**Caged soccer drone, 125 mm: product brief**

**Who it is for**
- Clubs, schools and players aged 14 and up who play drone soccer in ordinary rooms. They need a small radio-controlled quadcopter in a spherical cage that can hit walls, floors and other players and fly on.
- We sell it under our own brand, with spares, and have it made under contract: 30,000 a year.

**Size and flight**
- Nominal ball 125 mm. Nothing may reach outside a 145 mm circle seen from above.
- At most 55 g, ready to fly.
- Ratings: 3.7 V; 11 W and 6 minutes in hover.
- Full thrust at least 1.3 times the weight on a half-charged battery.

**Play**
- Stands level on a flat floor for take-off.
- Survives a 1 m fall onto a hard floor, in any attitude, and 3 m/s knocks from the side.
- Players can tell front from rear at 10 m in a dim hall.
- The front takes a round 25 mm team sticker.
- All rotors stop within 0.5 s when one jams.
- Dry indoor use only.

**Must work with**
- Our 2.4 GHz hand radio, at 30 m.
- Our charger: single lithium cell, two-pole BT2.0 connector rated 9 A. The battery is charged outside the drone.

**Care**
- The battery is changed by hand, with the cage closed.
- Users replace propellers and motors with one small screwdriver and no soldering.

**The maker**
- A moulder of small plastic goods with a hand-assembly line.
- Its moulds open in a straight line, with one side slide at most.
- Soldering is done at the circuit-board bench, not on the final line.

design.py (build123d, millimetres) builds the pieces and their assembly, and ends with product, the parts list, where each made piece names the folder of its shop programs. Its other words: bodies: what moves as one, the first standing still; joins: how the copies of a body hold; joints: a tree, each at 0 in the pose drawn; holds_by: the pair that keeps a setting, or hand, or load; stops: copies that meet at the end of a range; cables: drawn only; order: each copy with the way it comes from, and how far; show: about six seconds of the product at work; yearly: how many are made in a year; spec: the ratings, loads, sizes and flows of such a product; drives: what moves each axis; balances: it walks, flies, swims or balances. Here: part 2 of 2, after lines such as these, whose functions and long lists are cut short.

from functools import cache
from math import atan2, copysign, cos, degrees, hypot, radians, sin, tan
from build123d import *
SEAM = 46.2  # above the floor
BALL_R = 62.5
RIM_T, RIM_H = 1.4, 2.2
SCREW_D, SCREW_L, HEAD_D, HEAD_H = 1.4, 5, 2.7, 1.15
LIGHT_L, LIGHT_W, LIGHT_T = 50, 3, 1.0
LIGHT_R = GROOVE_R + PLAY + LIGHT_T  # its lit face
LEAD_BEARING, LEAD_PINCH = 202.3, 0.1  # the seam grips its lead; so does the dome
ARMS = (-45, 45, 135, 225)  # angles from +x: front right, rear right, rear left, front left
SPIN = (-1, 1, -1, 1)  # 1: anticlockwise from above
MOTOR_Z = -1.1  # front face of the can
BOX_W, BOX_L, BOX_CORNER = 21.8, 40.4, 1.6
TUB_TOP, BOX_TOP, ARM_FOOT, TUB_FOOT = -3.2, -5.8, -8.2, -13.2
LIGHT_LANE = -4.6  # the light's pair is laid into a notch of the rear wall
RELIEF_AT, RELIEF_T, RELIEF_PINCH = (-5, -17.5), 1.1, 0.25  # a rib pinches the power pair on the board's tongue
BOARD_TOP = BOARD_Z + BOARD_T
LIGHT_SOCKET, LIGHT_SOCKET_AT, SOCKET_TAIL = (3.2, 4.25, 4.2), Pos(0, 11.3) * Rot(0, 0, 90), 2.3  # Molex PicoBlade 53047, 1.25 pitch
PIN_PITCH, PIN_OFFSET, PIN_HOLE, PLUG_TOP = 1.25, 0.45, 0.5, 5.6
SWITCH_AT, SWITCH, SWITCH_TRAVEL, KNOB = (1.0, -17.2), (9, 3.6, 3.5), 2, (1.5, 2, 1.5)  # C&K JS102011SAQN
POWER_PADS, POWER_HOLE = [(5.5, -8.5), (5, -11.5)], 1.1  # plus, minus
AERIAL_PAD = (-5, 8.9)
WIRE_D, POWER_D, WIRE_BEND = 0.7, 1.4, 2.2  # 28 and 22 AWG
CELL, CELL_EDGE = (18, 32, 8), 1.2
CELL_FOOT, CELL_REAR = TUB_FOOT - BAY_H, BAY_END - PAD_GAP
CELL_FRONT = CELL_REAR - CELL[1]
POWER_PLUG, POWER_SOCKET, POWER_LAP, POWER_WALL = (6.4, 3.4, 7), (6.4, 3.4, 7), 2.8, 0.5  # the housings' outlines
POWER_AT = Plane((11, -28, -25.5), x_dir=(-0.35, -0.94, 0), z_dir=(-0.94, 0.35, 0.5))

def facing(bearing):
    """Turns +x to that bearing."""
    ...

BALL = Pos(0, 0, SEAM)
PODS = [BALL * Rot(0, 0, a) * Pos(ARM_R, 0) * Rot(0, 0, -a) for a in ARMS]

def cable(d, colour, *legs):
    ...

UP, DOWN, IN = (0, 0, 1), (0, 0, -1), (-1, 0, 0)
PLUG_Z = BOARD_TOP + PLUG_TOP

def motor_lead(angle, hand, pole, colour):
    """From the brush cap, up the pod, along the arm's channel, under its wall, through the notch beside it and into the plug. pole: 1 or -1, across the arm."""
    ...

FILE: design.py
def light_lead(side, colour):
    """From the strip's left end through the seam, past the rear left pod and into the notch of the body's rear wall."""
    s, (x, y, _), lie = side * WIRE_D / 2, LIGHT_SOCKET_AT.position, BOX_TOP - (WIRE_D - LEAD_PINCH) / 2
    return cable(WIRE_D, colour,
                 (BALL * facing(LEAD_BEARING), [((LIGHT_R - LIGHT_T, -s, 0), IN), ((BALL_R - RIM_T - 0.5, -s, 0), IN)]),
                 (BALL, [((-23.6 + 2 * s, 48, -2.9), (0, -1, -0.35)), ((-21.1 + 1.8 * s, 38.4, -5), (0.33, -1, -0.2)), ((-17.6 + s, 28, -8.5), (0.3, -1, -0.4)),
                         ((-12.5, 24.8 + s, -8.6), (1, 0, 0.5)), ((-8, 24.6 + s, -6.6), (1, -0.3, 0.2)), ((LIGHT_LANE + s, BOX_L / 2 + 0.3, lie), (0, -1, 0)), ((LIGHT_LANE + s, BOX_L / 2 - 2, lie), (0, -1, 0)),
                         ((-6.4 + s, 12.6, -4.6), (-0.1, -0.9, 1)), ((x - 3 + s, y - 0.8 + s, PLUG_Z + 3.1 + s), (1, 0, 0.05)), ((x + side * PIN_PITCH / 2, y, PLUG_Z), DOWN)]))


def battery_lead(side, colour):
    """From the cell's front end, beside the latch, round under the connector and into the plug."""
    s = side * POWER_D / 2
    return cable(POWER_D, colour,
                 (BALL, [((-5.6 + s, CELL_FRONT, CELL_FOOT + CELL[2] / 2), (0, -1, 0)), ((-7.5 + s, -18.6, -18.6), (0.1, -1, -0.3)), ((-4.4 + s * 0.4, -23 + s, -21.2), (1, -0.3, -0.7)),
                         ((3, -23.5 + s, -28.5), (1, -0.15, -1)), ((10.3, -27.3 + s, -36.5 + s * 0.6), (1, -0.45, 0)), ((14.6, -30.2 + s, -30.3), (-0.1, 0, 1))]),
                 (BALL * POWER_AT.location, [((-side, 0, 0), UP)]))


def board_lead(side, colour):
    """From the board's pads, over the controller, under the dome's rib, out through the slot beside the switch and round to the socket."""
    s, (x, y) = side * POWER_D / 2, POWER_PADS[side < 0]
    lane, lie = RELIEF_AT[0] - s, BOARD_TOP + POWER_D / 2
    return cable(POWER_D, colour,
                 (BALL, [((x, y, BOARD_TOP), UP), ((x - 4.4, y + 2.8, -4.3), (-1, 0.2, 0)), ((-4 - s, -8.2 + 1.8 * s, -5.6), (-1.3, -1, -1)),
                         ((lane, -16.6, lie), (0, -1, 0)), ((lane, -BOX_L / 2, lie), (0, -1, 0)), ((-7.2 - s * 0.8, -25.4 + s * 0.6, -13.4), (0.05, -0.15, -1))]),
                 (BALL * POWER_AT.location, [((-side, 0, POWER_PLUG[2] - POWER_LAP + POWER_SOCKET[2]), DOWN)]))


AERIAL = cable(0.5, "white", (BALL, [((*AERIAL_PAD, BOARD_TOP), UP), ((-6, 8, -2), (-0.3, -0.4, 1)), ((-7.5, 2, 3), (0, -1, 0.4)), ((-3.5, -4.5, 4.6), (1, -0.6, 0)), ((4, -5.5, 4.4), (1, 0.3, 0))]))

ROTORS = ("front right", "rear right", "rear left", "front left")
PROPELLERS = ("Clockwise propeller-1", "Anticlockwise propeller-1", "Clockwise propeller-2", "Anticlockwise propeller-2")
CANS, SHAFTS = ([name.replace("propeller", f"motor {part}") for name in PROPELLERS] for part in ("can", "shaft"))
BRACKETS = ("Right bracket-1", "Left bracket-1", "Right bracket-2", "Left bracket-2")
MOTOR = "coreless motor 7 x 16, shaft 0.8 x 7, 3.7 V, 1.5 A, 63000 rpm, 0.65 ohm"
MOTORS = {"Clockwise": f"{MOTOR}, CW, red lead (plus) on pole 1, blue on pole 2", "Anticlockwise": f"{MOTOR}, CCW, white lead (plus) on pole 1, black on pole 2"}
BATTERY = "lithium polymer pouch cell 801830, 32 long, 3.7 V, 300 mAh, 45C, with protection board for 12 A and thermistor"
SLIDE_SWITCH = "slide switch C&K JS102011SAQN, SPDT, right angle, surface mount, 6 V 0.3 A"
TAPPING = {"bought": f"TAPPING {SCREW_D}x{SCREW_L}", "finish": "nickel"}
WHITE, IVORY = "#f4f6f2 plastic", "#e9e7dd plastic"


def copies(name, count):
    return [f"{name}-{k + 1}" for k in range(count)]


def put(names, way=UP, travel=20):
    return {"put": names, "from": list(way), "travel": travel}


def spin(turns):
    return {rotor: 360 * n * hand for rotor, n, hand in zip(ROTORS, turns, SPIN)}


product = {
    "name": "Caged soccer quadcopter, 125 mm",
    "yearly": 30000,
    "pieces": {
        "Lower cage": {"folder": "lower_cage", "material": "PP", "finish": WHITE},
        "Upper cage": {"folder": "upper_cage", "material": "PP", "finish": WHITE},
        "Front panel": {"folder": "front_panel", "material": "PP", "finish": WHITE},
        "Right bracket": {"folder": "right_bracket", "material": "PP", "finish": WHITE},
        "Left bracket": {"folder": "left_bracket", "material": "PP", "finish": WHITE},
        "Frame": {"folder": "frame", "material": "PP", "finish": WHITE},
        "Dome": {"folder": "dome", "material": "ABS", "finish": WHITE},
        "Clockwise propeller": {"folder": "clockwise_propeller", "material": "PP", "finish": IVORY},
        "Anticlockwise propeller": {"folder": "anticlockwise_propeller", "material": "PP", "finish": IVORY},
        "Flight board": {"folder": "flight_board", "material": "FR4", "finish": "green"},
        "Battery pad": {"folder": "battery_pad", "material": "foam", "finish": "black foam"},
        **{f"{hand} motor can": {"bought": motor, "material": "steel, nickel plated", "finish": "nickel", "grams": 2.7} for hand, motor in MOTORS.items()},
        **{f"{hand} motor shaft": {"bought": motor, "material": "stainless steel", "finish": "steel", "grams": 0.08} for hand, motor in MOTORS.items()},
        "Socket": {"bought": "board socket Molex Pico-EZmate 78171-0002, 2 poles, 1.2 pitch, keyed, 3 A", "material": "nylon", "finish": IVORY, "grams": 0.04},
        "Plug": {"bought": "crimp plug Molex Pico-EZmate 78172-0002, 2 poles, 1.2 pitch, keyed, 3 A on 28 AWG", "material": "nylon", "finish": IVORY, "grams": 0.03},
        "Light socket": {"bought": "board socket Molex PicoBlade 53047-0210, 2 poles, 1.25 pitch, keyed", "material": "nylon", "finish": IVORY, "grams": 0.06},
        "Light plug": {"bought": "crimp plug Molex PicoBlade 51021-0200, 2 poles, 1.25 pitch, keyed", "material": "nylon", "finish": IVORY, "grams": 0.05},
        "Switch body": {"bought": SLIDE_SWITCH, "material": "nylon in a steel shell", "finish": "nickel", "grams": 0.25},
        "Switch slider": {"bought": SLIDE_SWITCH, "material": "nylon", "finish": WHITE, "grams": 0.02},
        "Battery": {"bought": BATTERY, "material": "lithium polymer in a foil pouch, sleeved", "finish": WHITE, "grams": 7.7},
        "Battery plug": {"bought": "cable plug BT2.0, 2 poles, keyed, 9 A", "material": "nylon", "finish": WHITE, "grams": 0.15},
        "Battery socket": {"bought": "cable socket BT2.0, 2 poles, keyed, 9 A", "material": "nylon", "finish": WHITE, "grams": 0.25},
        "Tail light": {"bought": "flexible COB LED strip 3 x 50, 3 V 0.1 W", "material": "flexible circuit under silicone", "finish": IVORY, "grams": 0.25},
        "Seam screw": TAPPING, "Bracket screw": TAPPING, "Dome screw": TAPPING, "Board screw": TAPPING,
    },
    "bodies": {"aircraft": ["Lower cage-1"], "slider": ["Switch slider-1"],
               **{f"{rotor} rotor": [SHAFTS[k], PROPELLERS[k]] for k, rotor in enumerate(ROTORS)}},
    "joins": [
        *[[can, "Frame-1", "snap"] for can in CANS],
        *[[propeller, shaft, "press"] for propeller, shaft in zip(PROPELLERS, SHAFTS)],
        *[[part, "Flight board-1", "solder"] for part in copies("Socket", 4) + ["Light socket-1", "Switch body-1"]],
        # The plugs hold by their contacts' springs and a friction lock, and pull out by hand
        *[[plug, socket, "press"] for plug, socket in zip(copies("Plug", 4), copies("Socket", 4))],
        ["Light plug-1", "Light socket-1", "press"], ["Battery plug-1", "Battery socket-1", "press"],
        ["Battery pad-1", "Battery-1", "glue"], ["Battery-1", "Frame-1", "snap"], ["Tail light-1", "Lower cage-1", "clamp"],
    ],
    "joints": [
        *[{"name": rotor, "type": "hinge", "on": "aircraft", "moves": f"{rotor} rotor", "at": list((pod * Pos(0, 0, MOTOR_Z)).position), "axis": [0, 0, 1]} for rotor, pod in zip(ROTORS, PODS)],
        {"name": "power", "type": "slide", "on": "aircraft", "moves": "slider", "at": [*SWITCH_AT, SEAM + BOARD_TOP + SWITCH[2] / 2], "axis": [1, 0, 0], "range": [-SWITCH_TRAVEL, 0],
         "holds_by": ["Switch slider-1", "Switch body-1"]},
    ],
    "stops": [{"joint": "power", "at": at, "between": ["Switch slider-1", "Switch body-1"]} for at in (-SWITCH_TRAVEL, 0)],
    # Direct drives: 0.55 mN m an ampere, 63000 rpm free; the peak is that of the board's current limit, 2.2 A.
    # On a half-charged cell (3.7 V behind 0.1 ohm) full throttle gives 1.45 A, 36000 rpm and 18.6 gf a rotor: 1.6 times the weight with leads, and 1.95 times on a full cell.
    # The wash on arms and cage takes a tenth of that.
    "drives": [{"joint": rotor, "by": [can, shaft], "rated": 0.0007, "peak": 0.0011, "speed": 378000, "brake": False} for rotor, can, shaft in zip(ROTORS, CANS, SHAFTS)],
    "balances": True,
    # Rails
    #   VBAT  3.7 V, 3 A in hover, 5.8 A at full throttle, 8.8 A with all four motors at their limit:
    #         cell (45C, 13.5 A; its protection trips at 12 A), BT2.0 plug (9 A), 22 AWG pair to J6, inner planes of the board
    #   VSW   3.7 V, 30 mA: VBAT through the slide switch SW1, which carries no motor current
    #   +3V0  3.0 V, 30 mA: regulator U5 from VSW, for controller U1, inertial sensor U2, barometer U3 and radio U4
    # Loads
    #   Motors, 1.45 A each and 2.2 A at most: MOSFETs Q1 to Q4 (20 A) with diodes D1 to D4 and shunts R13 to R16, sockets J1 to J4 (3 A), a 28 AWG pair under each arm.
    #     U1 reads each shunt in every PWM period and holds that motor to 2.2 A; one that stays there for 0.2 s is jammed, and all four are cut.
    #     J1 to J4 all have plus on pole 1, so no socket runs a motor against its brushes; the motor's hand sets the direction.
    #   Tail light, 20 to 30 mA: MOSFET Q5 and its resistor, socket J5, a 28 AWG pair through the rear wall
    #   Aerial: 31 mm of wire on J7, under the dome
    # Start: U1 keeps all motors off after switching on until the player arms them from the radio.
    # Stop: SW1 takes the controller's supply away, and the gates' pull-downs turn all motors off. There are no brakes or encoders.
    "cables": [
        *[motor_lead(a, hand, pole, colour) for a, hand in zip(ARMS, SPIN) for pole, colour in zip((-1, 1), ("red", "blue") if hand < 0 else ("white", "black"))],
        light_lead(-1, "red"), light_lead(1, "#24454f"),
        battery_lead(1, "red"), battery_lead(-1, "black"), board_lead(1, "red"), board_lead(-1, "black"), AERIAL,
    ],
    # No lead is threaded: each is laid into its open channel and notch, and its plug is then pressed in from above.
    "order": [
        {"group": "board", "steps": [{"put": ["Flight board-1"]}, put(copies("Socket", 4) + ["Light socket-1"]), put(["Switch body-1", "Switch slider-1"])]},
        {"group": "pack", "steps": [{"put": ["Battery-1"]}, put(["Battery pad-1"], (0, 1, 0), 10)]},
        {"group": "drone", "steps": [
            {"put": ["Frame-1"]}, put(list(BRACKETS), DOWN, 30), put(copies("Bracket screw", 4), DOWN),
            *[put([can, shaft], DOWN, 30) for can, shaft in zip(CANS, SHAFTS)],
            put(["@pack"], (0, -1, 0), 48), put(["@board", "Battery socket-1"], UP, 40), put(copies("Board screw", 2)), put(copies("Plug", 4))]},
        {"put": ["Lower cage-1"]}, put(["@drone"], UP, 50), put(["Tail light-1", "Light plug-1"]), put(["Dome-1"]), put(copies("Dome screw", 4)), put(list(PROPELLERS)),
        put(["Front panel-1"], UP, 40), put(["Upper cage-1"], UP, 30), put(copies("Seam screw", 8)),
        put(["Battery plug-1"], -POWER_AT.z_dir, 8),
    ],
    "show": [
        {"move": {"power": -SWITCH_TRAVEL}, "seconds": 0.3}, {"move": {"power": 0}, "seconds": 0.3}, {"light": True, "seconds": 0.4},
        {"move": spin((2, 2, 2, 2)), "seconds": 1.4},
        {"move": spin((6, 6, 6, 6)), "seconds": 1.4, "steady": True},
        {"move": spin((8, 10, 10, 8)), "seconds": 1.3, "steady": True},
        {"move": spin((12, 12, 14, 10)), "seconds": 1.3, "steady": True},  # yaw
    ],
    "spec": {"grams": 40, "size": [130, 125, 105], "volts": 3.7, "watts": 11, "run_hours": 0.1},
}
